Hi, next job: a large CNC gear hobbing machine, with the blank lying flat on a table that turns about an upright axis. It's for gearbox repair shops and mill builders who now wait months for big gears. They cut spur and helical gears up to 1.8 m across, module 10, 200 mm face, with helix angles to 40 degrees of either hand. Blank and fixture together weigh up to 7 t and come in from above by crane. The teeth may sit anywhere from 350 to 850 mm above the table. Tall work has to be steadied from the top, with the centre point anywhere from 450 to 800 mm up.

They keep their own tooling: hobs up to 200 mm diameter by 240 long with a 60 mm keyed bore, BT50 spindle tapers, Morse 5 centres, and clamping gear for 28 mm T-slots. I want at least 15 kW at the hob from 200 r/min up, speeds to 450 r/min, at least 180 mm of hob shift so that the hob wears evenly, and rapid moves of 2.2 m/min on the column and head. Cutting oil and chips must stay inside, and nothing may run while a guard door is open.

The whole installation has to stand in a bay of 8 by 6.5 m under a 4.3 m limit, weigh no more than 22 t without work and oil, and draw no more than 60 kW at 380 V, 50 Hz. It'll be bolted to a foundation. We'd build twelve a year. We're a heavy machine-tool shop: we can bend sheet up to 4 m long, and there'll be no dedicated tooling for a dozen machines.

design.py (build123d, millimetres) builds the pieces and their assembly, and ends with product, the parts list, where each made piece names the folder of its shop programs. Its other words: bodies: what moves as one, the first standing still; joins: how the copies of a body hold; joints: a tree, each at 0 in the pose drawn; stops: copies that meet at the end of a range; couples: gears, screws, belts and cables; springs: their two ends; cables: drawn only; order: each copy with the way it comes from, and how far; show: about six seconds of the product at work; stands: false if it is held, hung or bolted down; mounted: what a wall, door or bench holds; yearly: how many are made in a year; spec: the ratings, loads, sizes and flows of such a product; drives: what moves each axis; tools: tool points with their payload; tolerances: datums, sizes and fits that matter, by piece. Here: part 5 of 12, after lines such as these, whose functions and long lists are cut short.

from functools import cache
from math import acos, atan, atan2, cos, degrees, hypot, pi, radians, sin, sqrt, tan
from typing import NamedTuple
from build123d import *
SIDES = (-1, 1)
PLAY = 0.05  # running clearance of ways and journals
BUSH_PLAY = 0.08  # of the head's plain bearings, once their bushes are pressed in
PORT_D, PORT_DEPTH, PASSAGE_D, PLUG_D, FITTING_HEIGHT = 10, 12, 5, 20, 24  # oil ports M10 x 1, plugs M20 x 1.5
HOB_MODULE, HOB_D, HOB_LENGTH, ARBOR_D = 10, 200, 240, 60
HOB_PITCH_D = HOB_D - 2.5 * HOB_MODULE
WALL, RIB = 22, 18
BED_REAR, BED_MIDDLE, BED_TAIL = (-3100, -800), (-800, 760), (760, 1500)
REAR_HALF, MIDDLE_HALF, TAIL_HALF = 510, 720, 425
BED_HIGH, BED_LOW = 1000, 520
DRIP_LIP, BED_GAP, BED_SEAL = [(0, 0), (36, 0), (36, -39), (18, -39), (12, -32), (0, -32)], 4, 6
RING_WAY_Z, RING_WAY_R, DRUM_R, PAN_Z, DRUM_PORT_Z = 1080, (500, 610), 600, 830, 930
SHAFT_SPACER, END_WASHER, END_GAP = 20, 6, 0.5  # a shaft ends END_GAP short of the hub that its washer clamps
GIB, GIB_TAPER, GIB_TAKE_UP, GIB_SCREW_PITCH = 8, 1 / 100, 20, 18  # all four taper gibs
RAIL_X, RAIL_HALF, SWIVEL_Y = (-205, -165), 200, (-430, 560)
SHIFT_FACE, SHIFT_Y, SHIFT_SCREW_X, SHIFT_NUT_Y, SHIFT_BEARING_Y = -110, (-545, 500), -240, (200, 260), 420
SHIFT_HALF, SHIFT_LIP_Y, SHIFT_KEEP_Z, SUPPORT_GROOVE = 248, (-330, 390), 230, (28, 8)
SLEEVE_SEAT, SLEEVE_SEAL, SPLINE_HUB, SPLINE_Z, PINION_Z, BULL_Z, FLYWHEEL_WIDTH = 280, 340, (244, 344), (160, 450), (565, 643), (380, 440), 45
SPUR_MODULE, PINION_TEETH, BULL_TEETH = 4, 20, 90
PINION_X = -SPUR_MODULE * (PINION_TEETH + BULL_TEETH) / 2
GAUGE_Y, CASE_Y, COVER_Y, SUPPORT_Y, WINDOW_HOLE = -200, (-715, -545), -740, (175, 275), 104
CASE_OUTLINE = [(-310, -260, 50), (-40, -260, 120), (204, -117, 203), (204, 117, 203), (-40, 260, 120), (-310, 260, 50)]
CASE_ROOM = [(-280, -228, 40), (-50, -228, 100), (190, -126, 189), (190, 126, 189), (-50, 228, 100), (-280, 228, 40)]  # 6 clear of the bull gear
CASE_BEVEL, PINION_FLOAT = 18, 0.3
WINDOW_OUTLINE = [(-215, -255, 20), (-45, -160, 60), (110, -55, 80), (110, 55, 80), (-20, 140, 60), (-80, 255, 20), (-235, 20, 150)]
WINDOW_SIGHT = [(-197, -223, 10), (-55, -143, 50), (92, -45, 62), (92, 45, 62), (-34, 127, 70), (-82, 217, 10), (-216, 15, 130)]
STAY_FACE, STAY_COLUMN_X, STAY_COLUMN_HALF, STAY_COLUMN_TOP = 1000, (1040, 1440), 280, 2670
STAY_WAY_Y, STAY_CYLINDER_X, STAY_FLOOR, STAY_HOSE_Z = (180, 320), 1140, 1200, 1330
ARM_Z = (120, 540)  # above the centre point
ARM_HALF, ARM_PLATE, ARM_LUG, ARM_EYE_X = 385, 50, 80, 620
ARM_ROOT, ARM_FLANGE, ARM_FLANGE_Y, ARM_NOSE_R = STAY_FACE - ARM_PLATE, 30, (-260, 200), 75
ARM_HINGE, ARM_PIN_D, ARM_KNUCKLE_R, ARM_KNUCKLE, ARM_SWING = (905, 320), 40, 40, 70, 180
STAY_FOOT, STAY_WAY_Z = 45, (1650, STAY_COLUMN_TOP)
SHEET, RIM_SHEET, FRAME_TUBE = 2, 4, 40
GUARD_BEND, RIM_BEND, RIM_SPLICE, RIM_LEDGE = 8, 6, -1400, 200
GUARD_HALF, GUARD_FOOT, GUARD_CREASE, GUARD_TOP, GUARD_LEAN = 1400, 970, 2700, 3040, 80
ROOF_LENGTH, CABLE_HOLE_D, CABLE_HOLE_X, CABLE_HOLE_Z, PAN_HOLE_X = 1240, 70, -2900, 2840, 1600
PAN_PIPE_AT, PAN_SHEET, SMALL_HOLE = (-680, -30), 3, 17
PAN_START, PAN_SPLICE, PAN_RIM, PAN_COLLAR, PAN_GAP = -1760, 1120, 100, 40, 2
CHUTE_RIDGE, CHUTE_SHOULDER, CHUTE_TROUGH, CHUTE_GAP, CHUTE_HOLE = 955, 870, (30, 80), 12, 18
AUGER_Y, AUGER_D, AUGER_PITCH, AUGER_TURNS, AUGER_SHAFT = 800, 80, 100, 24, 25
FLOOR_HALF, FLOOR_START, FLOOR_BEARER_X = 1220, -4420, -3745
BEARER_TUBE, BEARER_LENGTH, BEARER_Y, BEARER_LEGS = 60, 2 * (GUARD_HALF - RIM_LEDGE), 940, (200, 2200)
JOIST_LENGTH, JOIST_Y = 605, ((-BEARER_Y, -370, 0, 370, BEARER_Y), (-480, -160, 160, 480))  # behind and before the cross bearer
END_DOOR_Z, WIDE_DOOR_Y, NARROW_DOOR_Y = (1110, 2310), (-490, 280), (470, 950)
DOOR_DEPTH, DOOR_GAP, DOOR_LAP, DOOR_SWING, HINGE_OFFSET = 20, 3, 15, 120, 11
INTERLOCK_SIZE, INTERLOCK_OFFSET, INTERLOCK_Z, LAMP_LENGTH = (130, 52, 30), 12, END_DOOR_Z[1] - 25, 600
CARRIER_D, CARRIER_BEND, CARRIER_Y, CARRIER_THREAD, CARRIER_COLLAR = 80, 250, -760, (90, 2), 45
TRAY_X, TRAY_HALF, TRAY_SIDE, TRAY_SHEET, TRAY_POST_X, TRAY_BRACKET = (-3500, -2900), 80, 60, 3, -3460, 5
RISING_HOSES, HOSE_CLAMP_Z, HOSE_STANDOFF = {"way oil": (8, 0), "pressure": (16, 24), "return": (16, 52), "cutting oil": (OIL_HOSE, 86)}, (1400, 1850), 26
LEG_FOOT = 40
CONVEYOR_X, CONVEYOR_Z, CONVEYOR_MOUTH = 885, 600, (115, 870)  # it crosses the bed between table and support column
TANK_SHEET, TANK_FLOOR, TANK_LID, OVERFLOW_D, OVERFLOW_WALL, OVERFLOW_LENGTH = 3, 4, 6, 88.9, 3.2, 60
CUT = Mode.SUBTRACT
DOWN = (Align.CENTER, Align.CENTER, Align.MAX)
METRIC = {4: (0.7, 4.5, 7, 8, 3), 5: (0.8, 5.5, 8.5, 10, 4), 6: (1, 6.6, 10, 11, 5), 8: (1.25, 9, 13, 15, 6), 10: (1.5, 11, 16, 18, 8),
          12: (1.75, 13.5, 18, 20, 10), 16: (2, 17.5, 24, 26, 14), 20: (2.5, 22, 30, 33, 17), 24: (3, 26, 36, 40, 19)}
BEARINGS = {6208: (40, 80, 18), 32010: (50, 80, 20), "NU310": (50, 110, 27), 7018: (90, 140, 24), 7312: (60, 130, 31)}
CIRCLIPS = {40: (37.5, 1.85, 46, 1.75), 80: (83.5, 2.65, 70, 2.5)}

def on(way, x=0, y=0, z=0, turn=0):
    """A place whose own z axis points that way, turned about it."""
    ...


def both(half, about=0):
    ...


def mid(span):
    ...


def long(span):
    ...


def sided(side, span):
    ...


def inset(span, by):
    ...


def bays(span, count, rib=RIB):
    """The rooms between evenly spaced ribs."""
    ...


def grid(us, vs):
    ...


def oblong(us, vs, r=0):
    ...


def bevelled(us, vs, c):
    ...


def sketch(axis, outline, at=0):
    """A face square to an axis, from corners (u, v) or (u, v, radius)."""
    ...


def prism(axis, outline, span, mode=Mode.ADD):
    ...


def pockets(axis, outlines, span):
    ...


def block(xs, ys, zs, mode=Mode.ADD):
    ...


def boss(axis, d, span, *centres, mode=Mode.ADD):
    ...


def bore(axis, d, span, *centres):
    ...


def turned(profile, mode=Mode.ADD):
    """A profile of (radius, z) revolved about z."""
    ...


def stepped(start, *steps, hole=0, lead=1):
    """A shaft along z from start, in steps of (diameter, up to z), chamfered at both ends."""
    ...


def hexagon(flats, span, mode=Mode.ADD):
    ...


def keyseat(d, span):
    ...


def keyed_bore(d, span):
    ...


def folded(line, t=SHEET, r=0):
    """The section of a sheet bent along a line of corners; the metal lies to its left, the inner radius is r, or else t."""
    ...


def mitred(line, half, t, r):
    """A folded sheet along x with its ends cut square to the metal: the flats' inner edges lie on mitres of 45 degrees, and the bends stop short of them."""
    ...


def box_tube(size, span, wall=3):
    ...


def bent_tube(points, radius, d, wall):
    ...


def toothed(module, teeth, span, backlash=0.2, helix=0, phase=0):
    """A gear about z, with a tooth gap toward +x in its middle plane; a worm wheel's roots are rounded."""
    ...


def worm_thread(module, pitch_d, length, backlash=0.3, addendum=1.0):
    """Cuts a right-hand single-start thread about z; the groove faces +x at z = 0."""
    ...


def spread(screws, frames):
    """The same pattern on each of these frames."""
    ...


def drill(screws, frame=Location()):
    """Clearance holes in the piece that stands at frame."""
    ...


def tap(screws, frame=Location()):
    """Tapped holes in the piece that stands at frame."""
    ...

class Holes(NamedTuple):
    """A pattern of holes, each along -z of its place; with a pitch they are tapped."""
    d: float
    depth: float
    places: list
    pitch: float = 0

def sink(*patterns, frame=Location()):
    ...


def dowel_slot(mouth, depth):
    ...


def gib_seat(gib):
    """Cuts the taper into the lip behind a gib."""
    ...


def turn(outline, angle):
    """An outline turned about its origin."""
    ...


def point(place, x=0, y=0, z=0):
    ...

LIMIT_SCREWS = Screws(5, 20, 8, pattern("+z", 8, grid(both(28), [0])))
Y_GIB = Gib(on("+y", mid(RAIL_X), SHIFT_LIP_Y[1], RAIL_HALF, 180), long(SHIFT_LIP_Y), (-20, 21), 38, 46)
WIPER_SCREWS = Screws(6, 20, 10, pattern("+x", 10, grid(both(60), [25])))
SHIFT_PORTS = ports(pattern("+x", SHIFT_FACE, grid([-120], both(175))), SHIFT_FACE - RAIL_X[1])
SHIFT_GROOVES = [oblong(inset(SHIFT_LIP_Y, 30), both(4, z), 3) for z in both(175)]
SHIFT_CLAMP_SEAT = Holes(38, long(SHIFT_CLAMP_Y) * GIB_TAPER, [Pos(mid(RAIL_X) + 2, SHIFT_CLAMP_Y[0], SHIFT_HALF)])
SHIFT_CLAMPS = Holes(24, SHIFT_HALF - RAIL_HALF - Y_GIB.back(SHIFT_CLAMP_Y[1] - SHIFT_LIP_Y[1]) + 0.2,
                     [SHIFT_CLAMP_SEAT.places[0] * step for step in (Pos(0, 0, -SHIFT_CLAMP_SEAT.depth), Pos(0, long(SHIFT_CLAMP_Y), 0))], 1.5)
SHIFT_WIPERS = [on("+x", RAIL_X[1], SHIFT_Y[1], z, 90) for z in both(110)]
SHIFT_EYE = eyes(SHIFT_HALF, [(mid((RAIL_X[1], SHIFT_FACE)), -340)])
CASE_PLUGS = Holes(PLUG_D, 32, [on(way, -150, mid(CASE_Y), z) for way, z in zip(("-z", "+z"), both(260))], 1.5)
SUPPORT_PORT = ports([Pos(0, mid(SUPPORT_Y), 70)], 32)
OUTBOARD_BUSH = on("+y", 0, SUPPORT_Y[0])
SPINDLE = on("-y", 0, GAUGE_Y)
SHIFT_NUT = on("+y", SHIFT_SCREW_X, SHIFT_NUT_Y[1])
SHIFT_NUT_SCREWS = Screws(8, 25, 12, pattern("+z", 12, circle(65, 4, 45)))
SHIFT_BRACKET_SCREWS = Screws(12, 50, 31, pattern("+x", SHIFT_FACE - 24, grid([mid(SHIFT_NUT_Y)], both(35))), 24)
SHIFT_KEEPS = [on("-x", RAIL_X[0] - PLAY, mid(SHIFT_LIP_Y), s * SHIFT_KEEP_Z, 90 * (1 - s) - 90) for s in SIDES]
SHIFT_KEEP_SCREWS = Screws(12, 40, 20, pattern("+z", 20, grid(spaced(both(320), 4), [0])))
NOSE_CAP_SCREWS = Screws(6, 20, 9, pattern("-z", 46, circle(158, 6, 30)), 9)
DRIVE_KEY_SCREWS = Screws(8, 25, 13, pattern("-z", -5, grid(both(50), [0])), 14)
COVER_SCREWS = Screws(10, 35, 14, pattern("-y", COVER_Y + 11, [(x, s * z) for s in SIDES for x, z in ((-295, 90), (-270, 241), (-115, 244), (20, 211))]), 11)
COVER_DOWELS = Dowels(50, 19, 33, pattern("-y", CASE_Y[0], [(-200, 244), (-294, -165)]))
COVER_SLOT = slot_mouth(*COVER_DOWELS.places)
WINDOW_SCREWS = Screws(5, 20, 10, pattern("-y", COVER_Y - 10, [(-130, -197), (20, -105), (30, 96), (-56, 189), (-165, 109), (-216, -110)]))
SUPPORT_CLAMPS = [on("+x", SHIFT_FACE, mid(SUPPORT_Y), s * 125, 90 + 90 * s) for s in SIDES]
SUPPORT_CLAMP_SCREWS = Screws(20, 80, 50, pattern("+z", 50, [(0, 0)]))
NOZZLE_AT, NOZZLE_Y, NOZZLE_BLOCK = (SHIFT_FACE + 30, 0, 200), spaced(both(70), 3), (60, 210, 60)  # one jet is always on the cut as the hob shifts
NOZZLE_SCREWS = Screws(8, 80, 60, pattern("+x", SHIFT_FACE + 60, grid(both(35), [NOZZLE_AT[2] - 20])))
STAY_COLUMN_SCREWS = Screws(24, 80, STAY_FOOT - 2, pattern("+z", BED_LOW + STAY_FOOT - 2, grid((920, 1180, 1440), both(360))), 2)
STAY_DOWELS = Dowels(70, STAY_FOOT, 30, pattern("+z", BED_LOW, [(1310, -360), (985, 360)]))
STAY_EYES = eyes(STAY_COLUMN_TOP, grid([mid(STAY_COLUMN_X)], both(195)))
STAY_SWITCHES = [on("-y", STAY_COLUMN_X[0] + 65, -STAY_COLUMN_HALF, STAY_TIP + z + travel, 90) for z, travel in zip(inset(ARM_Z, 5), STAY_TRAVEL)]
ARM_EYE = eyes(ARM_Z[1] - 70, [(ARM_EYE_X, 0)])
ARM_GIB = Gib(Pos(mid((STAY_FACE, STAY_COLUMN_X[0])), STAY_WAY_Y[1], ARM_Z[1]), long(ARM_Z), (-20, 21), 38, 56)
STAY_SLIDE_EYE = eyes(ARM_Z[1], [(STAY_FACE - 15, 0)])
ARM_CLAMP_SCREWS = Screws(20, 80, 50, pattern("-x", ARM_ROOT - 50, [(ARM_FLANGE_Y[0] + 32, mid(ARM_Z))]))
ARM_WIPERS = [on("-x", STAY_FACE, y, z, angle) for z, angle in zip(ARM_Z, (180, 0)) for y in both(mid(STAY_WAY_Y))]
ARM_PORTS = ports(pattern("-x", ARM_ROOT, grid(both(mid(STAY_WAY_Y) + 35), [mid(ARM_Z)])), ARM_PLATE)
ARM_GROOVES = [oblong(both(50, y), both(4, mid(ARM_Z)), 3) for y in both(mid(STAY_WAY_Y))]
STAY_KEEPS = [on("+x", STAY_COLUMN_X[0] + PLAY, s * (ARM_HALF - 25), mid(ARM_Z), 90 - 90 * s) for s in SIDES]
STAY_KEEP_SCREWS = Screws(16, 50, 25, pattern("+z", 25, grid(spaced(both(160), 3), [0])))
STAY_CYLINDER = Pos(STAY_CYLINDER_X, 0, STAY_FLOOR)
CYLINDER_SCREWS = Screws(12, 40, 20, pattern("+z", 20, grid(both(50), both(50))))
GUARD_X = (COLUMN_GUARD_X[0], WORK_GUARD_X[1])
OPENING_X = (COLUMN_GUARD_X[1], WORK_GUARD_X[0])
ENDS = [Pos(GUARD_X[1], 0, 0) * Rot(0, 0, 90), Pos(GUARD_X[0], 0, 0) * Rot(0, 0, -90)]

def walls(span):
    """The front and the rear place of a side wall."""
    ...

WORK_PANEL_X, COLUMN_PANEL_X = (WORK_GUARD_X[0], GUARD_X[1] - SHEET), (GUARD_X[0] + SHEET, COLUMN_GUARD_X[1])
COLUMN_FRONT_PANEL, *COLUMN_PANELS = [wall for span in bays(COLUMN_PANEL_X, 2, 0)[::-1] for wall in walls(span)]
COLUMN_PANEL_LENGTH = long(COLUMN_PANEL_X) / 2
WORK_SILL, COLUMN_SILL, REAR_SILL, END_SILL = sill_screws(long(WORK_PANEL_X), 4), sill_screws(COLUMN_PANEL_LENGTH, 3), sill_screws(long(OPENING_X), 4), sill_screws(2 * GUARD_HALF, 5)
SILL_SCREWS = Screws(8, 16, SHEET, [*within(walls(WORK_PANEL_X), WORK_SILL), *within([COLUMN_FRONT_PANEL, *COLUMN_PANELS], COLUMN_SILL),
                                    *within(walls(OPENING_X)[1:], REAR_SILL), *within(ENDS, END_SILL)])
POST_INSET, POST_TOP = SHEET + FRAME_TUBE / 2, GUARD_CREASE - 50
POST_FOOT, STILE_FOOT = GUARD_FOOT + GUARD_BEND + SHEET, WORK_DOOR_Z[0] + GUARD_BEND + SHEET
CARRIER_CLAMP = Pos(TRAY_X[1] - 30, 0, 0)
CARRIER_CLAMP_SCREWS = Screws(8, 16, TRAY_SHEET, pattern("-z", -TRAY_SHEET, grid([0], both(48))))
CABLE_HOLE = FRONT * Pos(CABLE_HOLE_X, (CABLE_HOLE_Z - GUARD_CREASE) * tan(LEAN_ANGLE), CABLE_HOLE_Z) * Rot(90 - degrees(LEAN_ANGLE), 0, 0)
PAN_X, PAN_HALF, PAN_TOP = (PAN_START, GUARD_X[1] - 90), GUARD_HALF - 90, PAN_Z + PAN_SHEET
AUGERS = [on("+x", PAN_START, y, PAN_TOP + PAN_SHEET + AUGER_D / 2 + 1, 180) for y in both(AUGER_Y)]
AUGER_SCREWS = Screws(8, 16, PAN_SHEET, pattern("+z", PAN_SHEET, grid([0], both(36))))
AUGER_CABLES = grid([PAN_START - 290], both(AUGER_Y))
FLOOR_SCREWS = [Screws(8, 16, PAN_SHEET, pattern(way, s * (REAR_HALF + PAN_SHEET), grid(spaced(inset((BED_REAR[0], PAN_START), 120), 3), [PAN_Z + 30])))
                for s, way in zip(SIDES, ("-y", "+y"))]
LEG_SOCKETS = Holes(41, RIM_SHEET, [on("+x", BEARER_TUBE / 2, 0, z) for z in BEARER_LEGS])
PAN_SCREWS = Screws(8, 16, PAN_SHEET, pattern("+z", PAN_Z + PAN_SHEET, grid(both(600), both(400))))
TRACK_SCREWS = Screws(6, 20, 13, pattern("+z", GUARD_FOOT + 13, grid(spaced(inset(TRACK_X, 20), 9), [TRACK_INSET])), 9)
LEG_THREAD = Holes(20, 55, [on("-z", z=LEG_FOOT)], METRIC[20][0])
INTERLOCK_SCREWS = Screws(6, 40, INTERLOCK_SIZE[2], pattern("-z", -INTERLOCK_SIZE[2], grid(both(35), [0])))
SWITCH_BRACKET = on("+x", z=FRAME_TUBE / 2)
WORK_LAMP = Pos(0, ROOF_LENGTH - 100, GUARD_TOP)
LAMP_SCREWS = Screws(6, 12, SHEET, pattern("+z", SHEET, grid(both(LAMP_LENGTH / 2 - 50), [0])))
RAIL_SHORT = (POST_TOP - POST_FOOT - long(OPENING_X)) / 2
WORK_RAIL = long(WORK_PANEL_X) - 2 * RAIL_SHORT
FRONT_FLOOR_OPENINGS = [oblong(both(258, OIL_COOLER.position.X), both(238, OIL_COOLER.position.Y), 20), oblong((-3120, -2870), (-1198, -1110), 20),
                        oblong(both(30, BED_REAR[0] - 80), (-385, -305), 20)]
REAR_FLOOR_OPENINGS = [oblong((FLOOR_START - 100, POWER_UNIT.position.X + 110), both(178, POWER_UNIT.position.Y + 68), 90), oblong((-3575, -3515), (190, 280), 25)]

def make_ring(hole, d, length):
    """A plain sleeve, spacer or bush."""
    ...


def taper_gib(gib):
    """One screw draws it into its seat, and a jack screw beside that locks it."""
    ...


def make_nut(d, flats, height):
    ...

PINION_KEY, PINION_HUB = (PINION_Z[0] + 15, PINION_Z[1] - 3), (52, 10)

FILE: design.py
def make_hob_pinion():
    with BuildPart() as p:
        toothed(SPUR_MODULE, PINION_TEETH, (PINION_HUB[1], long(PINION_Z)), phase=180 / PINION_TEETH)
        boss("z", PINION_HUB[0], (0, PINION_HUB[1]))
        keyed_bore(40, (0, long(PINION_Z)))
    return p.part


def make_bull_gear():
    with BuildPart() as p:
        toothed(SPUR_MODULE, BULL_TEETH, (0, long(BULL_Z)))
        keyed_bore(85, (0, long(BULL_Z)))
    return p.part


def flywheel_blank():
    stepped(0, (130, 6), (330, FLYWHEEL_WIDTH), hole=85)


def make_flywheel():
    with BuildPart() as p:
        flywheel_blank()
        keyed_bore(85, (0, FLYWHEEL_WIDTH))
    return p.part


SPINDLE_BEARINGS, NOSE_Y, PINION_BOSS = (62, 86, 300, 324), GAUGE_Y - 55, CASE_Y[1] + 12
CASE_FLOOR, SHIFT_LIPS, SUPPORT_RUN = CASE_Y[1] - 20, (-RAIL_HALF - PLAY, RAIL_HALF + GIB), (130, SHIFT_Y[1])
# Housing seats 7018 with the room between them, housing seat 6208, and the seat of the pinion's seal
SHIFT_SEATS = [Holes(128, NOSE_Y - CASE_FLOOR, [on("+y", 0, NOSE_Y)]), Holes(140, 55, [on("+y", 0, NOSE_Y)]),
               Holes(140, GAUGE_Y - SPINDLE_BEARINGS[2] - CASE_FLOOR, [on("-y", 0, CASE_FLOOR)]),
               Holes(70, PINION_BOSS - CASE_FLOOR, [on("-y", PINION_X, CASE_FLOOR)]), Holes(80, BEARINGS[6208][2], [on("-y", PINION_X, CASE_FLOOR)])]
SHIFT_TAPS = [COVER_SCREWS, NOZZLE_SCREWS, Y_GIB.screws, spread(NOSE_CAP_SCREWS, [SPINDLE]), spread(SHIFT_KEEP_SCREWS, SHIFT_KEEPS),
              spread(SUPPORT_CLAMP_SCREWS, SUPPORT_CLAMPS), spread(WIPER_SCREWS, SHIFT_WIPERS)]
SHIFT_HOLES = (*SHIFT_PORTS, SHIFT_CLAMP_SEAT, SHIFT_CLAMPS, SHIFT_EYE, CASE_PLUGS)
SUPPORT_SLOT = oblong(both(SUPPORT_GROOVE[1], SHIFT_FACE), both(SUPPORT_GROOVE[0] / 2))


def shift_slide_casting():
    block((RAIL_X[1], SHIFT_FACE), SHIFT_Y, both(SHIFT_HALF))
    for s, lip in zip(SIDES, SHIFT_LIPS):
        block((RAIL_X[0] - PLAY, RAIL_X[1]), SHIFT_LIP_Y, (lip, s * SHIFT_HALF))
    prism("y", [(SHIFT_FACE, -150), (88, -80, 80), (88, 80, 80), (SHIFT_FACE, 150)], (CASE_Y[1], NOSE_Y))
    prism("y", CASE_OUTLINE, CASE_Y)
    # The case's inner edge is bevelled to pass the largest blank at full shift
    front = CASE_OUTLINE[2][0]
    prism("z", [(front - CASE_BEVEL, CASE_Y[1]), (front + 5, CASE_Y[1]), (front + 5, CASE_Y[1] - CASE_BEVEL - 5)], both(SHIFT_HALF), CUT)
    boss("y", 96, (CASE_Y[1], PINION_BOSS), (PINION_X, 0))
    prism("y", CASE_ROOM, (CASE_Y[0], CASE_FLOOR), CUT)


def make_shift_slide():
    """Slide, spindle housing and gear case in one casting; a groove guides the outboard support."""
    with BuildPart() as p:
        shift_slide_casting()
        gib_seat(Y_GIB)
        prism("y", SUPPORT_SLOT, SUPPORT_RUN, CUT)
        pockets("x", SHIFT_GROOVES, (RAIL_X[1], RAIL_X[1] + 2))
        sink(*SHIFT_SEATS, *SHIFT_HOLES, COVER_DOWELS.lower)
        drill(SHIFT_BRACKET_SCREWS)
        for screws in SHIFT_TAPS:
            tap(screws)
    return p.part


def make_shift_gib():
    return taper_gib(Y_GIB)


@cache
def make_shift_clamp():
    """Its plunger presses the gib onto the rail while the hob cuts."""
    with BuildPart() as p:
        stepped(0.22 - SHIFT_CLAMPS.depth, (12, 2 - SHIFT_CLAMPS.depth), (SHIFT_CLAMPS.d, 0), (36, 22))
        hexagon(27, (22, 34))
    return p.part


@cache
def make_shift_keep_plate():
    with BuildPart() as p:
        block(both(long(SHIFT_LIP_Y) / 2), (SHIFT_HALF - SHIFT_KEEP_Z - 90, SHIFT_HALF - SHIFT_KEEP_Z), (0, SHIFT_KEEP_SCREWS.grip))
        drill(SHIFT_KEEP_SCREWS)
    return p.part


def make_y_nut_bracket():
    with BuildPart() as p:
        block((SHIFT_SCREW_X - 50, RAIL_X[1]), SHIFT_NUT_Y, both(62))
        bore("y", 50, SHIFT_NUT_Y, (SHIFT_SCREW_X, 0))  # nut housing 32
        tap(SHIFT_BRACKET_SCREWS)
        tap(SHIFT_NUT_SCREWS, SHIFT_NUT.inverse())
    return p.part


# Seat of the spindle's seal, housing seat 6208 with the shaft's end float, and the room behind it
COVER_SEATS = [Holes(d, depth, [on("+y", x, CASE_Y[0])]) for d, depth, x in ((100, CASE_Y[0] - COVER_Y, 0), (80, 18 + PINION_FLOAT, PINION_X), (66, 20, PINION_X))]


def make_gear_cover():
    """Lies metal to metal on the case, with flange sealant; two dowels hold its seats in line with the case's."""
    span = (COVER_Y, CASE_Y[0])
    with BuildPart() as p:
        prism("y", CASE_OUTLINE, span)
        pockets("y", [[(-175, 60, 12), (-45, 90, 12), (-85, 195, 12)], [(-195, -60, 12), (-185, -200, 12), (-60, -130, 12), (-70, -70, 12)]], span)
        sink(*COVER_SEATS, COVER_DOWELS.blind)
        dowel_slot(COVER_SLOT, COVER_DOWELS.through)
        drill(COVER_SCREWS)
        tap(WINDOW_SCREWS)
    return p.part


def make_gear_window():
    """Bedded in sealant, so that it holds the gear oil."""
    with BuildPart() as p:
        prism("y", WINDOW_OUTLINE, (COVER_Y - 6, COVER_Y))
        bore("y", WINDOW_HOLE, (COVER_Y - 6, COVER_Y))
        drill(WINDOW_SCREWS)
    return p.part


def make_window_frame():
    with BuildPart() as p:
        prism("y", WINDOW_OUTLINE, (COVER_Y - 10, COVER_Y - 6))
        prism("y", WINDOW_SIGHT, (COVER_Y - 10, COVER_Y - 6), CUT)
        drill(WINDOW_SCREWS)
    return p.part


TAPER_R, TAPER_LENGTH = 69.85 / 2, 101.8  # 7:24 size 50


SPINDLE_TAPER, SPINDLE_THROAT, SPINDLE_BORE, SPINDLE_END = [(TAPER_R, 0), (TAPER_R - 105 * 7 / 48, 105)], 120, 27, 565
SPINDLE_NUT_Z, SPINDLE_KEY = BULL_Z[1] + FLYWHEEL_WIDTH, (385, 480)
SPINDLE_THREAD = (80, 2, (SPINDLE_NUT_Z + 2, SPINDLE_NUT_Z + 17))  # KM 16
DRIVE_KEY, KEY_SLOT, KEY_Z = oblong((38, 63), both(12.7), 5), oblong((37.5, 75), both(12.7), 4), (-19, 8)


def hob_spindle_blank():
    stepped(0, (128.57, 35), (105, SPINDLE_BEARINGS[0]), (90, BULL_Z[0] - 2), (85.02, SPINDLE_NUT_Z - 2), (77, SPINDLE_THREAD[2][0]), (80, SPINDLE_THREAD[2][1]),
            (70, SPINDLE_END), hole=SPINDLE_BORE)
    turned([(0, 0), *SPINDLE_TAPER, (SPINDLE_TAPER[1][0], SPINDLE_THROAT), (0, SPINDLE_THROAT)], CUT)


def make_hob_spindle():
    """BT50 spindle; z runs inward from the gauge line."""
    with BuildPart() as p:
        hob_spindle_blank()
        keyseat(85, SPINDLE_KEY)
        pockets("z", [KEY_SLOT, turn(KEY_SLOT, 180)], (0, KEY_Z[1]))
        tap(DRIVE_KEY_SCREWS)
    return p.part


def make_bearing_spacer():
    return make_ring(90.2, 104, SPINDLE_BEARINGS[2] - SPINDLE_BEARINGS[1] - BEARINGS[7018][2])


def make_gear_spacer():
    return make_ring(90.2, 104, BULL_Z[0] - SPINDLE_BEARINGS[3] - BEARINGS[7018][2])


@cache
def make_drive_key():
    with BuildPart() as p:
        prism("z", DRIVE_KEY, KEY_Z)
        drill(DRIVE_KEY_SCREWS)
    return p.part


NOSE_SEAL = (37, 49)


def nose_cap_blank():
    stepped(NOSE_SEAL[0], (174, 55), (140 - PLAY, SPINDLE_BEARINGS[0]), hole=122)
    bore("z", 130, NOSE_SEAL)


def make_nose_cap():
    with BuildPart() as p:
        nose_cap_blank()
        drill(NOSE_CAP_SCREWS)
    return p.part


HOB_THREAD, DRAW_THREAD, HOB_KEY = (48, 5, (-535, -496)), Holes(24, 52, [Pos(0, 0, TAPER_LENGTH)], 3), both(100, GAUGE_Y)
GRIPPER_GROOVE = [(50, -29.5), (42.5, -25.2), (42.5, -21.2), (50, -16.9)]
HOLDER_FLANGE, HOLDER_SLOT, HOLDER_TAPER = (-38, -3), (25.7, 35.4), [(TAPER_R - z * 7 / 48, z) for z in (0, TAPER_LENGTH)]


def hob_arbor_blank():
    (tail, neck), r, (front, back) = HOB_THREAD[2], ARBOR_D / 2 - 0.01, HOLDER_FLANGE
    turned([(0, tail), (20.5, tail), (24, tail + 3.5), (24, neck), (20.5, neck), (20.5, neck + 8), (r, neck + 8), (r, -50), (34, -50), (34, front), (50, front),
            *GRIPPER_GROOVE, (50, back), (TAPER_R, back), *HOLDER_TAPER, (0, TAPER_LENGTH)])


def make_hob_arbor():
    """BT50 holder with a keyed seat for the hob; z as on the spindle."""
    with BuildPart() as p:
        hob_arbor_blank()
        for s in SIDES:
            block(sided(s, (HOLDER_SLOT[1], 51)), both(HOLDER_SLOT[0] / 2), HOLDER_FLANGE, CUT)
        keyseat(ARBOR_D, HOB_KEY)
        sink(DRAW_THREAD)
    return p.part


ARBOR_SPACER, JOURNAL_SLEEVE, OUTBOARD_D = 30, 140, 90  # the outboard bush passes over the arbor's nut


def make_arbor_spacer():
    return make_ring(ARBOR_D, 90, ARBOR_SPACER)


def make_journal_sleeve():
    return make_ring(ARBOR_D, OUTBOARD_D - BUSH_PLAY, JOURNAL_SLEEVE)


DRAWBAR_THREADS, DRAWBAR_FLATS, COLLAR_WIDTH = [(60, 120), (SPINDLE_END, 615)], (17, (601, 615)), 12


def drawbar_blank():
    stepped(DRAWBAR_THREADS[0][0], (DRAW_THREAD.d, DRAWBAR_THREADS[1][1]), lead=2)


def make_drawbar():
    with BuildPart() as p:
        drawbar_blank()
        for s in SIDES:
            block(sided(s, (DRAWBAR_FLATS[0] / 2, 13)), both(13), DRAWBAR_FLATS[1], CUT)
    return p.part


def make_drawbar_nut():
    """Self-locking, as the spindle runs both ways."""
    with BuildPart() as p:
        add(make_nut(24, 36, 21.5))
        turned([(12, 21.5), (16.9, 21.5), (14.4, 28.7), (12, 28.7)])
    return p.part


def make_drawbar_collar():
    return make_ring(25, 66, COLLAR_WIDTH)


def make_hob():
    """Single start, right hand, twelve gashes."""
    with BuildPart() as p:
        stepped(-HOB_LENGTH / 2, (100, 8 - HOB_LENGTH / 2), (HOB_D, HOB_LENGTH / 2 - 8), (100, HOB_LENGTH / 2))
        worm_thread(HOB_MODULE, HOB_PITCH_D, HOB_LENGTH - 16, addendum=1.25)
        gash = sketch("z", [(70, 0), (105, 0), (105, 22), (70, 7)], -HOB_LENGTH / 2)
        extrude([Rot(0, 0, 10 + 30 * k) * gash for k in range(12)], HOB_LENGTH, dir=(0, 0, 1), mode=CUT)
        keyed_bore(ARBOR_D, both(HOB_LENGTH / 2))
    return p.part


SUPPORT_SIDE = [(SHIFT_FACE, -108), (SHIFT_FACE + 25, -108), (SHIFT_FACE + 25, -70, 10), (70, -70, 60)]
SUPPORT_OUTLINE = SUPPORT_SIDE + [(c[0], -c[1], *c[2:]) for c in SUPPORT_SIDE[::-1]]
TONGUE_HALF, TONGUE_X, SUPPORT_BORE = SUPPORT_GROOVE[0] / 2 - PLAY, SHIFT_FACE - SUPPORT_GROOVE[1] + 1, 100


def make_outboard_support():
    with BuildPart() as p:
        prism("y", SUPPORT_OUTLINE, SUPPORT_Y)
        block((TONGUE_X, SHIFT_FACE), SUPPORT_Y, both(TONGUE_HALF))
        bore("y", SUPPORT_BORE, SUPPORT_Y)
        sink(*SUPPORT_PORT)
    return p.part


def outboard_bush_blank():
    """Bored over size by what the press fit closes it."""
    stepped(0, (SUPPORT_BORE + 0.07, long(SUPPORT_Y)), hole=OUTBOARD_D + 0.06)
    bore("z", OUTBOARD_D + 3, both(4, long(SUPPORT_Y) / 2))


def make_outboard_bush():
    with BuildPart() as p:
        outboard_bush_blank()
        sink(SUPPORT_PORT[1], frame=OUTBOARD_BUSH)
    return p.part


SUPPORT_CLAMP = [(-35, 25), (20, 25), (20, 0), (40, 0), (40, 50), (-27, 50), (-35, 42)]


@cache
def make_support_clamp():
    with BuildPart() as p:
        prism("y", SUPPORT_CLAMP, both(35))
        drill(SUPPORT_CLAMP_SCREWS)
    return p.part


NOZZLE_INLET, NOZZLE_OUTLETS = Pos(NOZZLE_AT) * Pos(-8, 0, 30), [Pos(NOZZLE_AT) * on("+x", 30, y) for y in NOZZLE_Y]
NOZZLE_PLUG = Pos(NOZZLE_AT) * on("+y", -8, NOZZLE_BLOCK[1] / 2)
# G3/4 port, the plugged gallery, and the outlets
NOZZLE_HOLES = (Holes(26.44, 17, [NOZZLE_INLET], 1.814), Holes(20, 36, [NOZZLE_INLET]), Holes(PLUG_D, 15, [NOZZLE_PLUG], 1.5),
                Holes(18.5, NOZZLE_BLOCK[1] - 25, [NOZZLE_PLUG]), Holes(18, 38, NOZZLE_OUTLETS))
NOZZLE_SOCKET = Holes(25.1, 20, NOZZLE_OUTLETS)
NOZZLE_TUBE = [Vector(NOZZLE_AT) + step for step in ((10, 0, 0), (100, 0, 0), (125, 0, -80))], 50, 25, 2


def make_nozzle_block():
    with BuildPart() as p:
        with Locations(NOZZLE_AT):
            Box(*NOZZLE_BLOCK)
        sink(*NOZZLE_HOLES, NOZZLE_SOCKET)
        drill(NOZZLE_SCREWS)
    return p.part


@cache
def make_coolant_nozzle():
    with BuildPart() as p:
        bent_tube(*NOZZLE_TUBE)
    return p.part


# ---------------------------------------------------------------- support column and workstay


STAY_CHANNEL = ((STAY_COLUMN_X[0] - 30, 1230), both(100))


def support_column_casting():
    front, back = STAY_COLUMN_X
    inner, channel, side = STAY_COLUMN_HALF - RIB, STAY_CHANNEL[0][1] + RIB, STAY_CHANNEL[1][1] + RIB
    storeys = bays((BED_LOW + STAY_FOOT, STAY_COLUMN_TOP - RIB), 4)
    prism("z", oblong((860, BED_TAIL[1]), both(410), 30), (BED_LOW, BED_LOW + STAY_FOOT))
    prism("z", [(front, -STAY_COLUMN_HALF), (back, -STAY_COLUMN_HALF, 30), (back, STAY_COLUMN_HALF, 30), (front, STAY_COLUMN_HALF)], (BED_LOW, STAY_COLUMN_TOP))
    for s in SIDES:
        block((STAY_FACE, front), sided(s, STAY_WAY_Y), STAY_WAY_Z)
    # Ribbed storeys round the cylinder's channel, with core holes
    prism("z", oblong(*STAY_CHANNEL, 20), (STAY_FLOOR - 6, STAY_COLUMN_TOP), CUT)
    block(both(70, STAY_CYLINDER_X), both(70), (STAY_FLOOR - 6, STAY_FLOOR))
    for zs in storeys:
        prism("z", [(front + WALL, -inner), (back - RIB, -inner, 15), (back - RIB, inner, 15), (front + WALL, inner), (front + WALL, side), (channel, side, 30),
                    (channel, -side, 30), (front + WALL, -side)], zs, CUT)
    block((front + WALL, 1260), both(130), (storeys[0][0], STAY_FLOOR - 40), CUT)
    boss("z", 56, (STAY_COLUMN_TOP - 50, STAY_COLUMN_TOP), *[point(eye)[:2] for eye in STAY_EYES.places])
    bore("x", 220, (back - RIB, back), *grid([0], [mid(zs) for zs in storeys[1:]]))
    bore("z", 220, (BED_LOW, BED_LOW + STAY_FOOT), (mid(STAY_COLUMN_X), 0))
    bore("x", 80, (1220, 1300), (0, STAY_HOSE_Z))


def make_support_column():
    with BuildPart() as p:
        support_column_casting()
        drill(STAY_COLUMN_SCREWS)
        tap(CYLINDER_SCREWS, STAY_CYLINDER.inverse())
        tap(spread(LIMIT_SCREWS, STAY_SWITCHES))
        sink(STAY_DOWELS.upper, STAY_EYES)
    return p.part


MORSE_R, MORSE_SLOPE, MORSE_LENGTH = 44.399 / 2, 0.0526 / 2, 129.5  # MT5
ARM_NOSE_TOP, ARM_CHEEKS = ARM_Z[0] + 230, (-STAY_WAY_Y[1] - PLAY, STAY_WAY_Y[1] + GIB)
# MT5 socket, with a hole to knock the centre out
MORSE_SOCKET = [(MORSE_R, ARM_Z[0]), (MORSE_R - 135 * MORSE_SLOPE, ARM_Z[0] + 135), (11, ARM_Z[0] + 135), (11, ARM_NOSE_TOP)]
ROD_HOLE = Holes(31, ARM_LUG, [Pos(STAY_CYLINDER_X, 0, ARM_Z[1])])


SLIDE_LUGS = [(ARM_Z[0], ARM_Z[0] + ARM_KNUCKLE), (ARM_Z[1] - ARM_KNUCKLE, ARM_Z[1])]
ARM_KNUCKLES = [(SLIDE_LUGS[0][1] + SHAFT_SPACER, mid(ARM_Z) - 50), (mid(ARM_Z) + 60, SLIDE_LUGS[1][0] - 2 * PLAY)]
KNUCKLE_X, KNUCKLE_Y = (both(ARM_KNUCKLE_R, at) for at in ARM_HINGE)


def workstay_slide_casting():
    block((ARM_ROOT, STAY_FACE), both(ARM_HALF), ARM_Z)
    block((STAY_FACE - 8, STAY_FACE), both(STAY_WAY_Y[0] - 10), ARM_Z, CUT)
    for s, cheek in zip(SIDES, ARM_CHEEKS):
        block((STAY_FACE, STAY_COLUMN_X[0] + PLAY), (cheek, s * ARM_HALF), ARM_Z)
    block((ARM_ROOT, STAY_CYLINDER_X + 55), both(60), (ARM_Z[1] - ARM_LUG, ARM_Z[1]))
    for zs in SLIDE_LUGS:
        prism("z", [(ARM_ROOT, KNUCKLE_Y[0]), *[(KNUCKLE_X[0], y, ARM_KNUCKLE_R - 1) for y in KNUCKLE_Y], (ARM_ROOT, KNUCKLE_Y[1])], zs)


def make_workstay_slide():
    with BuildPart() as p:
        workstay_slide_casting()
        gib_seat(ARM_GIB)
        bore("z", ARM_PIN_D, ARM_Z, ARM_HINGE)
        pockets("x", ARM_GROOVES, (STAY_FACE - 2, STAY_FACE))
        for screws in (spread(STAY_KEEP_SCREWS, STAY_KEEPS), spread(WIPER_SCREWS, ARM_WIPERS), ARM_GIB.screws, ARM_CLAMP_SCREWS):
            tap(screws)
        sink(ROD_HOLE, STAY_SLIDE_EYE, *ARM_PORTS)
    return p.part


def workstay_arm_casting():
    (low, high), root, r = ARM_Z, ARM_ROOT - ARM_FLANGE, ARM_NOSE_R
    block((root, ARM_ROOT), ARM_FLANGE_Y, ARM_Z)
    for zs in ARM_KNUCKLES:
        prism("z", [(KNUCKLE_X[0], 170), *[(x, KNUCKLE_Y[1], ARM_KNUCKLE_R - 1) for x in KNUCKLE_X], (KNUCKLE_X[1], 170)], zs)
    # A hollow beam, cored through the flange; the pad on its side meets the slide when it is swung right back
    loft([sketch("x", bevelled(both(70), (low + 10, low + 190), 20), 0), sketch("x", bevelled(both(190), (low + 10, high - 10), 20), root)], ruled=True)
    boss("y", 50, (150, 2 * ARM_HINGE[1] - ARM_HALF), (ARM_HINGE[0] - 90, mid(ARM_Z)))
    loft([sketch("x", bevelled(both(68), (low + 28, low + 200), 12), 130), sketch("x", bevelled(both(172), (low + 28, high - 30), 12), root)], ruled=True, mode=CUT)
    prism("x", oblong(both(130), (low + 60, high - 70), 40), (root, ARM_ROOT), CUT)
    turned([(0, low), (r - 15, low), (r, low + 8), (r, ARM_NOSE_TOP - 12), (r - 12, ARM_NOSE_TOP), (0, ARM_NOSE_TOP)])
    with Locations(*ARM_EYE.places):
        Cylinder(28, 52, align=DOWN)
    with Locations(*ARM_CLAMP_SCREWS.places):
        Cylinder(24, ARM_CLAMP_SCREWS.grip, align=DOWN)


def make_workstay_arm():
    """One screw clamps it to its slide; undone, it swings back beside the support column, and a crane has the whole table free."""
    with BuildPart() as p:
        workstay_arm_casting()
        turned([(0, ARM_Z[0]), *MORSE_SOCKET, (0, ARM_NOSE_TOP)], CUT)
        bore("z", ARM_PIN_D, ARM_Z, ARM_HINGE)
        drill(ARM_CLAMP_SCREWS)
        sink(ARM_EYE)
    return p.part


def make_arm_pin():
    d, (groove, slot, *_) = ARM_PIN_D - PLAY, CIRCLIPS[ARM_PIN_D]
    with BuildPart() as p:
        stepped(-8, (d, -slot), (groove, 0), (d, long(ARM_Z)), (50, long(ARM_Z) + 8))
    return p.part


def make_arm_gib():
    return taper_gib(ARM_GIB)


@cache
def make_arm_keep_plate():
    with BuildPart() as p:
        block(both(long(ARM_Z) / 2), (STAY_COLUMN_HALF + 30 - ARM_HALF, 25), (0, STAY_KEEP_SCREWS.grip))
        drill(STAY_KEEP_SCREWS)
    return p.part


def make_centre_body():
    low = ARM_Z[0]
    with BuildPart() as p:
        turned([(20 + PLAY, 45), (38, 45), (45, 55), (45, low - 6), (MORSE_R + 6 * MORSE_SLOPE, low - 6), (MORSE_R - MORSE_LENGTH * MORSE_SLOPE, low + MORSE_LENGTH),
                (0, low + MORSE_LENGTH), (0, 100), (20 + PLAY, 100)])
    return p.part


def make_centre_point():
    with BuildPart() as p:
        turned([(0, 2), (2 * tan(radians(30)), 2), (20, 20 / tan(radians(30))), (20, 100 - PLAY), (0, 100 - PLAY)])
    return p.part


# ---------------------------------------------------------------- rim, pans and guards


def rim(length, ledge, place, span=None):
    """The black channel under a wall, mitred at both ends; or the part of it within a span of the machine's x."""
    under = PAN_Z - RIM_SHEET
    mitred([(140, GUARD_FOOT), (0, GUARD_FOOT), (0, GUARD_FOOT - 85), (45, under), (ledge, under)], length / 2, RIM_SHEET, RIM_BEND)
    if span:
        block([(place.inverse() * Pos(x, 0, 0)).position.X for x in span], both(GUARD_HALF), (0, GUARD_TOP), Mode.INTERSECT)
    tap(SILL_SCREWS, place)

def make_front_rim():
    with BuildPart() as p:
        rim(long(GUARD_X), RIM_LEDGE, walls(GUARD_X)[0], (RIM_SPLICE, GUARD_X[1]))
        tap(TRACK_SCREWS, Pos(mid(GUARD_X), 0, 0))
    return p.part


def make_rear_rim():
    with BuildPart() as p:
        rim(long(GUARD_X), RIM_LEDGE, walls(GUARD_X)[1], (RIM_SPLICE, GUARD_X[1]))
    return p.part


def make_column_front_rim():
    with BuildPart() as p:
        rim(long(GUARD_X), RIM_LEDGE, walls(GUARD_X)[0], (GUARD_X[0], RIM_SPLICE))
    return p.part


def make_column_rear_rim():
    with BuildPart() as p:
        rim(long(GUARD_X), RIM_LEDGE, walls(GUARD_X)[1], (GUARD_X[0], RIM_SPLICE))
    return p.part


@cache
def make_end_rim():
    with BuildPart() as p:
        rim(2 * GUARD_HALF, 320, ENDS[0])
    return p.part


@cache
def make_guard_leg():
    with BuildPart() as p:
        stepped(LEG_FOOT, (40, PAN_Z - RIM_SHEET))
        sink(LEG_THREAD)
    return p.part


def pan_edges(end, side):
    """One side of the tray from its splice to one end, with both rims folded up and the corner relieved."""
    top, corner = PAN_Z + PAN_RIM, 2 * PAN_SHEET
    way = 1 if end < PAN_SPLICE else -1
    prism("y", folded([(end, top), (end, PAN_Z), (PAN_SPLICE, PAN_Z)][::way], PAN_SHEET), (0, side * (PAN_HALF - corner)))
    prism("x", folded([(0, PAN_Z), (side * PAN_HALF, PAN_Z), (side * PAN_HALF, top)][::side], PAN_SHEET), sorted((end + way * corner, PAN_SPLICE)))
    block(sorted((end, PAN_SPLICE)), sided(side, (PAN_HALF - PAN_SHEET, PAN_HALF)), (PAN_Z + corner, top))
    block(*[both(corner + 1, at) for at in (end, side * PAN_HALF, PAN_Z)], CUT)
    block(inset(STAY_COLUMN_X, -PAN_GAP), both(STAY_COLUMN_HALF + PAN_GAP), (PAN_Z, PAN_TOP), CUT)


def pan(side):
    """One side of the tray that catches the oil; its corners, its collars and the seams between its three sheets are seal welded."""
    zs = (PAN_Z, PAN_TOP)
    pan_edges(PAN_START, side)
    bore("z", 2 * (DRUM_R + PAN_GAP), zs)
    block((PAN_START, BED_REAR[1] + BED_GAP), both(REAR_HALF + BED_GAP), (PAN_Z, PAN_Z + PAN_RIM), CUT)
    block(both(CONVEYOR_MOUTH[0], CONVEYOR_X), both(CONVEYOR_MOUTH[1]), zs, CUT)
    bore("z", SMALL_HOLE, zs, PAN_PIPE_AT)
    sink(Holes(AUGER_SHAFT + 2, PAN_SHEET, [at * Pos(0, 0, PAN_SHEET) for at in AUGERS]))
    drill(spread(AUGER_SCREWS, AUGERS))
    drill(PAN_SCREWS)


def make_front_pan():
    with BuildPart() as p:
        pan(-1)
    return p.part


def make_rear_pan():
    with BuildPart() as p:
        pan(1)
    return p.part


def make_end_pan():
    """The tray's end round the support column."""
    with BuildPart() as p:
        for side in SIDES:
            pan_edges(PAN_X[1], side)
        bore("z", OVERFLOW_D - 2 * OVERFLOW_WALL, (PAN_Z, PAN_TOP), (PAN_HOLE_X, 0))
    return p.part


def collar(line):
    """A strip that stands on the pan along the edge of a cut-out."""
    with BuildPart() as p:
        prism("z", folded(line, PAN_SHEET), (0, PAN_COLLAR))
    return p.part


@cache
def make_bed_collar():
    x, y = BED_REAR[1] + BED_GAP, REAR_HALF + BED_GAP
    return collar([(PAN_START + 2 * PAN_SHEET, y), (x, y), (x, 0)])


def make_bed_seal():
    """Stuck round the bed; the pan's collar squeezes it by a third, so that oil on the bed's faces ends in the pan."""
    start, x, y, zs = PAN_START + 2 * PAN_SHEET, BED_REAR[1] + BED_SEAL, REAR_HALF + BED_SEAL, (PAN_TOP, PAN_TOP + PAN_COLLAR)
    with BuildPart() as p:
        prism("z", [(start, -y), (x, -y, BED_SEAL), (x, y, BED_SEAL), (start, y)], zs)
        block(BED_REAR, both(REAR_HALF), zs, CUT)
    return p.part


@cache
def make_column_collar():
    (x0, x1), y = inset(STAY_COLUMN_X, -PAN_GAP), STAY_COLUMN_HALF + PAN_GAP
    return collar([(x0, 0), (x0, y), (x1, y), (x1, 0)])


@cache
def make_drum_collar():
    with BuildPart() as p:
        revolve(sketch("y", oblong((DRUM_R + PAN_GAP, DRUM_R + PAN_GAP + PAN_SHEET), (0, PAN_COLLAR))), Axis.Z, 180)
    return p.part


CHUTE_X = (PAN_START + 14, CONVEYOR_X - CONVEYOR_MOUTH[0])
CHUTE_LINE = [(0, CHUTE_RIDGE), (AUGER_Y - CHUTE_TROUGH[1], CHUTE_SHOULDER), *[(y, PAN_TOP) for y in both(CHUTE_TROUGH[0], AUGER_Y)],
              (AUGER_Y + CHUTE_TROUGH[1], CHUTE_SHOULDER), (PAN_HALF - PAN_SHEET, PAN_Z + PAN_RIM - 4)]


def chute(side):
    """The flood washes the chips down both its slopes into the trough, where an auger takes them to the conveyor."""
    ridge = Pos(0, 0, CHUTE_RIDGE) * Rot(-side * degrees(atan2(CHUTE_RIDGE - CHUTE_SHOULDER, CHUTE_LINE[1][0])), 0, 0)
    prism("x", folded([(side * y, z) for y, z in CHUTE_LINE][::side], PAN_SHEET, RIM_BEND), CHUTE_X)
    with Locations(ridge):
        Cylinder(DRUM_R + CHUTE_GAP, 20, mode=CUT)
        block((PAN_START, BED_REAR[1] + PAN_GAP), both(REAR_HALF + CHUTE_GAP / 2), both(10), CUT)
        bore("z", CHUTE_HOLE, both(10), PAN_PIPE_AT, *[point(ridge.inverse() * at, z=90)[:2] for at in PAN_SCREWS.places])


def make_front_chute():
    with BuildPart() as p:
        chute(-1)
    return p.part


def make_rear_chute():
    with BuildPart() as p:
        chute(1)
    return p.part


AUGER_HUB, AUGER_HUB_D = (16, 126), 56
AUGER_LOCK = Holes(10, (AUGER_HUB_D - AUGER_SHAFT) / 2 + 2, [on("+x", AUGER_HUB_D / 2, 0, 36)], METRIC[10][0])


@cache
def make_auger_motor():
    """A geared motor, bedded in sealant on the outside of the pan's end."""
    with BuildPart() as p:
        prism("z", oblong(both(43), both(45), 8), (-70, 0))
        stepped(-210, (84, -70), lead=3)
        block((38, 62), both(28), (-170, -100))
        bore("z", AUGER_SHAFT + 2 * PLAY, (-40, 0))
        tap(AUGER_SCREWS)
    return p.part


@cache
def make_auger_motor_shaft():
    """With a flat for the auger's locking screw."""
    with BuildPart() as p:
        stepped(PLAY - 40, (AUGER_SHAFT, 60))
        block((AUGER_HUB_D / 2 - AUGER_LOCK.depth, AUGER_SHAFT), both(AUGER_SHAFT), (20, 60), CUT)
    return p.part


@cache
def make_chip_auger():
    """A centreless spiral of flat bar on a hub; it lies in the chute's trough."""
    start, r = AUGER_HUB[1] - 60, AUGER_D / 2
    with BuildPart() as p:
        stepped(AUGER_HUB[0], (AUGER_HUB_D, AUGER_HUB[1]))
        bore("z", AUGER_SHAFT, (AUGER_HUB[0], 60))
        sink(AUGER_LOCK)
        coil = Wire([Edge.make_helix(AUGER_PITCH, AUGER_PITCH, r, center=(0, 0, start + k * AUGER_PITCH)) for k in range(AUGER_TURNS)])
        sweep(sketch("y", oblong((r - 18, r), both(3, start))), coil, is_frenet=True)
    return p.part


def guard_floor(side):
    """Half of the floor that shuts the column's guard from below; it lies on rim, bearers and joists and is screwed to the bed."""
    zs, edge = (PAN_Z, PAN_TOP), REAR_HALF + 2 * PAN_SHEET
    block((FLOOR_START, PAN_START - PAN_GAP), (0, side * FLOOR_HALF), zs)
    block((BED_REAR[0] - PAN_GAP, PAN_START), both(edge), zs, CUT)
    prism("x", folded([(side * REAR_HALF, PAN_Z + 50), (side * REAR_HALF, PAN_Z), (side * (edge + 10), PAN_Z)][::side], PAN_SHEET), (BED_REAR[0] + 10, PAN_START - PAN_GAP))
    prism("z", oblong((FLOOR_BEARER_X + BEARER_TUBE / 2, BED_REAR[0] + 50), both(135), 20), zs, CUT)
    bore("z", SMALL_HOLE, zs, AUGER_CABLES[side > 0])
    drill(FLOOR_SCREWS[side > 0])


def make_front_floor():
    with BuildPart() as p:
        guard_floor(-1)
        pockets("z", FRONT_FLOOR_OPENINGS, (PAN_Z, PAN_TOP))
    return p.part


def make_rear_floor():
    with BuildPart() as p:
        guard_floor(1)
        pockets("z", REAR_FLOOR_OPENINGS, (PAN_Z, PAN_TOP))
    return p.part


@cache
def make_floor_bearer():
    """Its legs pass through the lower wall and bear under the upper one."""
    with BuildPart() as p:
        box_tube(BEARER_TUBE, (0, BEARER_LENGTH), RIM_SHEET)
        sink(LEG_SOCKETS)
    return p.part


@cache
def make_floor_joist():
    return frame_tube(JOIST_LENGTH)


def side_panel(length, sill):
    prism("x", folded([(200, GUARD_TOP), (GUARD_LEAN, GUARD_TOP), (0, GUARD_CREASE), (0, GUARD_FOOT), (55, GUARD_FOOT)], r=GUARD_BEND), both(length / 2))
    drill(sill)


@cache
def make_work_guard_panel():
    with BuildPart() as p:
        side_panel(long(WORK_PANEL_X), WORK_SILL)
    return p.part


def make_column_front_panel():
    with BuildPart() as p:
        side_panel(COLUMN_PANEL_LENGTH, COLUMN_SILL)
        with Locations(COLUMN_FRONT_PANEL.inverse() * CABLE_HOLE):
            Cylinder(CABLE_HOLE_D / 2, 10 * SHEET, mode=CUT)
    return p.part


@cache
def make_column_guard_panel():
    with BuildPart() as p:
        side_panel(COLUMN_PANEL_LENGTH, COLUMN_SILL)
    return p.part


def make_rear_panel():
    with BuildPart() as p:
        side_panel(long(OPENING_X), REAR_SILL)
    return p.part


def end_panel(*doors):
    half, low, corner = GUARD_HALF, GUARD_FOOT + 2 * SHEET, GUARD_BEND + SHEET
    prism("y", [(-half, GUARD_FOOT, corner), (58 - half, GUARD_FOOT), (58 - half, low + 2), (half - 58, low + 2), (half - 58, GUARD_FOOT), (half, GUARD_FOOT, corner),
                (half, GUARD_CREASE), (half - GUARD_LEAN, GUARD_TOP, corner), (GUARD_LEAN - half, GUARD_TOP, corner), (-half, GUARD_CREASE)], (0, SHEET))
    prism("x", folded([(0, low + 2), (0, GUARD_FOOT), (55, GUARD_FOOT)]), both(half - 60))
    pockets("y", [oblong(inset(span, DOOR_LAP), inset(END_DOOR_Z, DOOR_LAP), 10) for span in doors], (0, SHEET))
    drill(END_SILL)


def make_work_end_panel():
    with BuildPart() as p:
        end_panel(WIDE_DOOR_Y, NARROW_DOOR_Y)
    return p.part


def make_column_end_panel():
    with BuildPart() as p:
        end_panel(WIDE_DOOR_Y)
    return p.part


@cache
def make_guard_roof():
    """Covers each end; the middle stays open for the column and the crane."""
    with BuildPart() as p:
        block(both(GUARD_HALF - GUARD_LEAN - 10), (0, ROOF_LENGTH - 10), (GUARD_TOP, GUARD_TOP + SHEET))
        prism("x", folded([(ROOF_LENGTH, GUARD_TOP - 60), (ROOF_LENGTH, GUARD_TOP + SHEET), (ROOF_LENGTH - 10, GUARD_TOP + SHEET)]), both(GUARD_HALF - 210))
        drill(spread(LAMP_SCREWS, [WORK_LAMP]))
    return p.part


@cache
def make_work_lamp():
    with BuildPart() as p:
        prism("x", [(-35, 0), (-35, -45, 20), (35, -45, 20), (35, 0)], both(LAMP_LENGTH / 2))
        tap(LAMP_SCREWS)
    return p.part


@cache
def make_grommet(d, wall):
    """For a hole of that size in a wall that lies under z = 0."""
    r = d / 2
    with BuildPart() as p:
        turned([(r - 3.5, 3, 1), (r + 3, 3, 1), (r + 3, 0), (r, 0), (r, -wall), (r + 0.8, -wall), (r - 1, -wall - 4), (r - 3.5, -wall - 4, 1)])
    return p.part


@cache
def frame_tube(length):
    with BuildPart() as p:
        box_tube(FRAME_TUBE, (0, length))
    return p.part


def make_guard_post():
    return frame_tube(POST_TOP - POST_FOOT)


@cache
def make_switch_bracket():
    with BuildPart() as p:
        box_tube(FRAME_TUBE, both(60))
        tap(INTERLOCK_SCREWS, SWITCH_BRACKET)
    return p.part


def make_work_guard_rail():
    return frame_tube(WORK_RAIL)


def make_column_guard_rail():
    return frame_tube(long(COLUMN_PANEL_X) - 2 * RAIL_SHORT)


def make_carrier_tray():
    """The channel in which the column's cable carrier rolls."""
    with BuildPart() as p:
        prism("x", folded([(-TRAY_HALF, TRAY_SIDE), (-TRAY_HALF, -TRAY_SHEET), (TRAY_HALF, -TRAY_SHEET), (TRAY_HALF, TRAY_SIDE)], TRAY_SHEET), TRAY_X)
        drill(spread(CARRIER_CLAMP_SCREWS, [CARRIER_CLAMP]))
    return p.part


@cache
def make_tray_bracket():
    """A gusset from the side of a guard post to under the tray."""
    root = SHEET + 6 - GUARD_HALF - CARRIER_Y
    with BuildPart() as p:
        prism("x", [(root, 0, 3), (TRAY_HALF, 0, 3), (TRAY_HALF, -40, 10), (root + 50, -260, 20), (root, -260, 3)], both(TRAY_BRACKET / 2))
        prism("x", [(root + 90, -50, 15), (root + 520, -50, 15), (root + 90, -190, 15)], both(TRAY_BRACKET / 2), CUT)
    return p.part


def make_carrier_clamp():
    with BuildPart() as p:
        prism("x", [(-60, 0), (60, 0), (60, 2 * CARRIER_COLLAR + 5, 30), (-60, 2 * CARRIER_COLLAR + 5, 30)], both(20))
        bore("x", CARRIER_D, both(20), (0, CARRIER_COLLAR))
        tap(CARRIER_CLAMP_SCREWS)
    return p.part


@cache
def make_hose_clamp():
    """Weld plate, two jaws and cover plate."""
    xs, top = (-14, 116), 2 * HOSE_STANDOFF
    with BuildPart() as p:
        block(inset(xs, 2), (0, top), both(14))
        for ys in ((0, 4), (top - 4, top)):
            block(xs, ys, both(15))
        for d, x in RISING_HOSES.values():
            bore("z", d, both(15), (x, HOSE_STANDOFF))
    return p.part
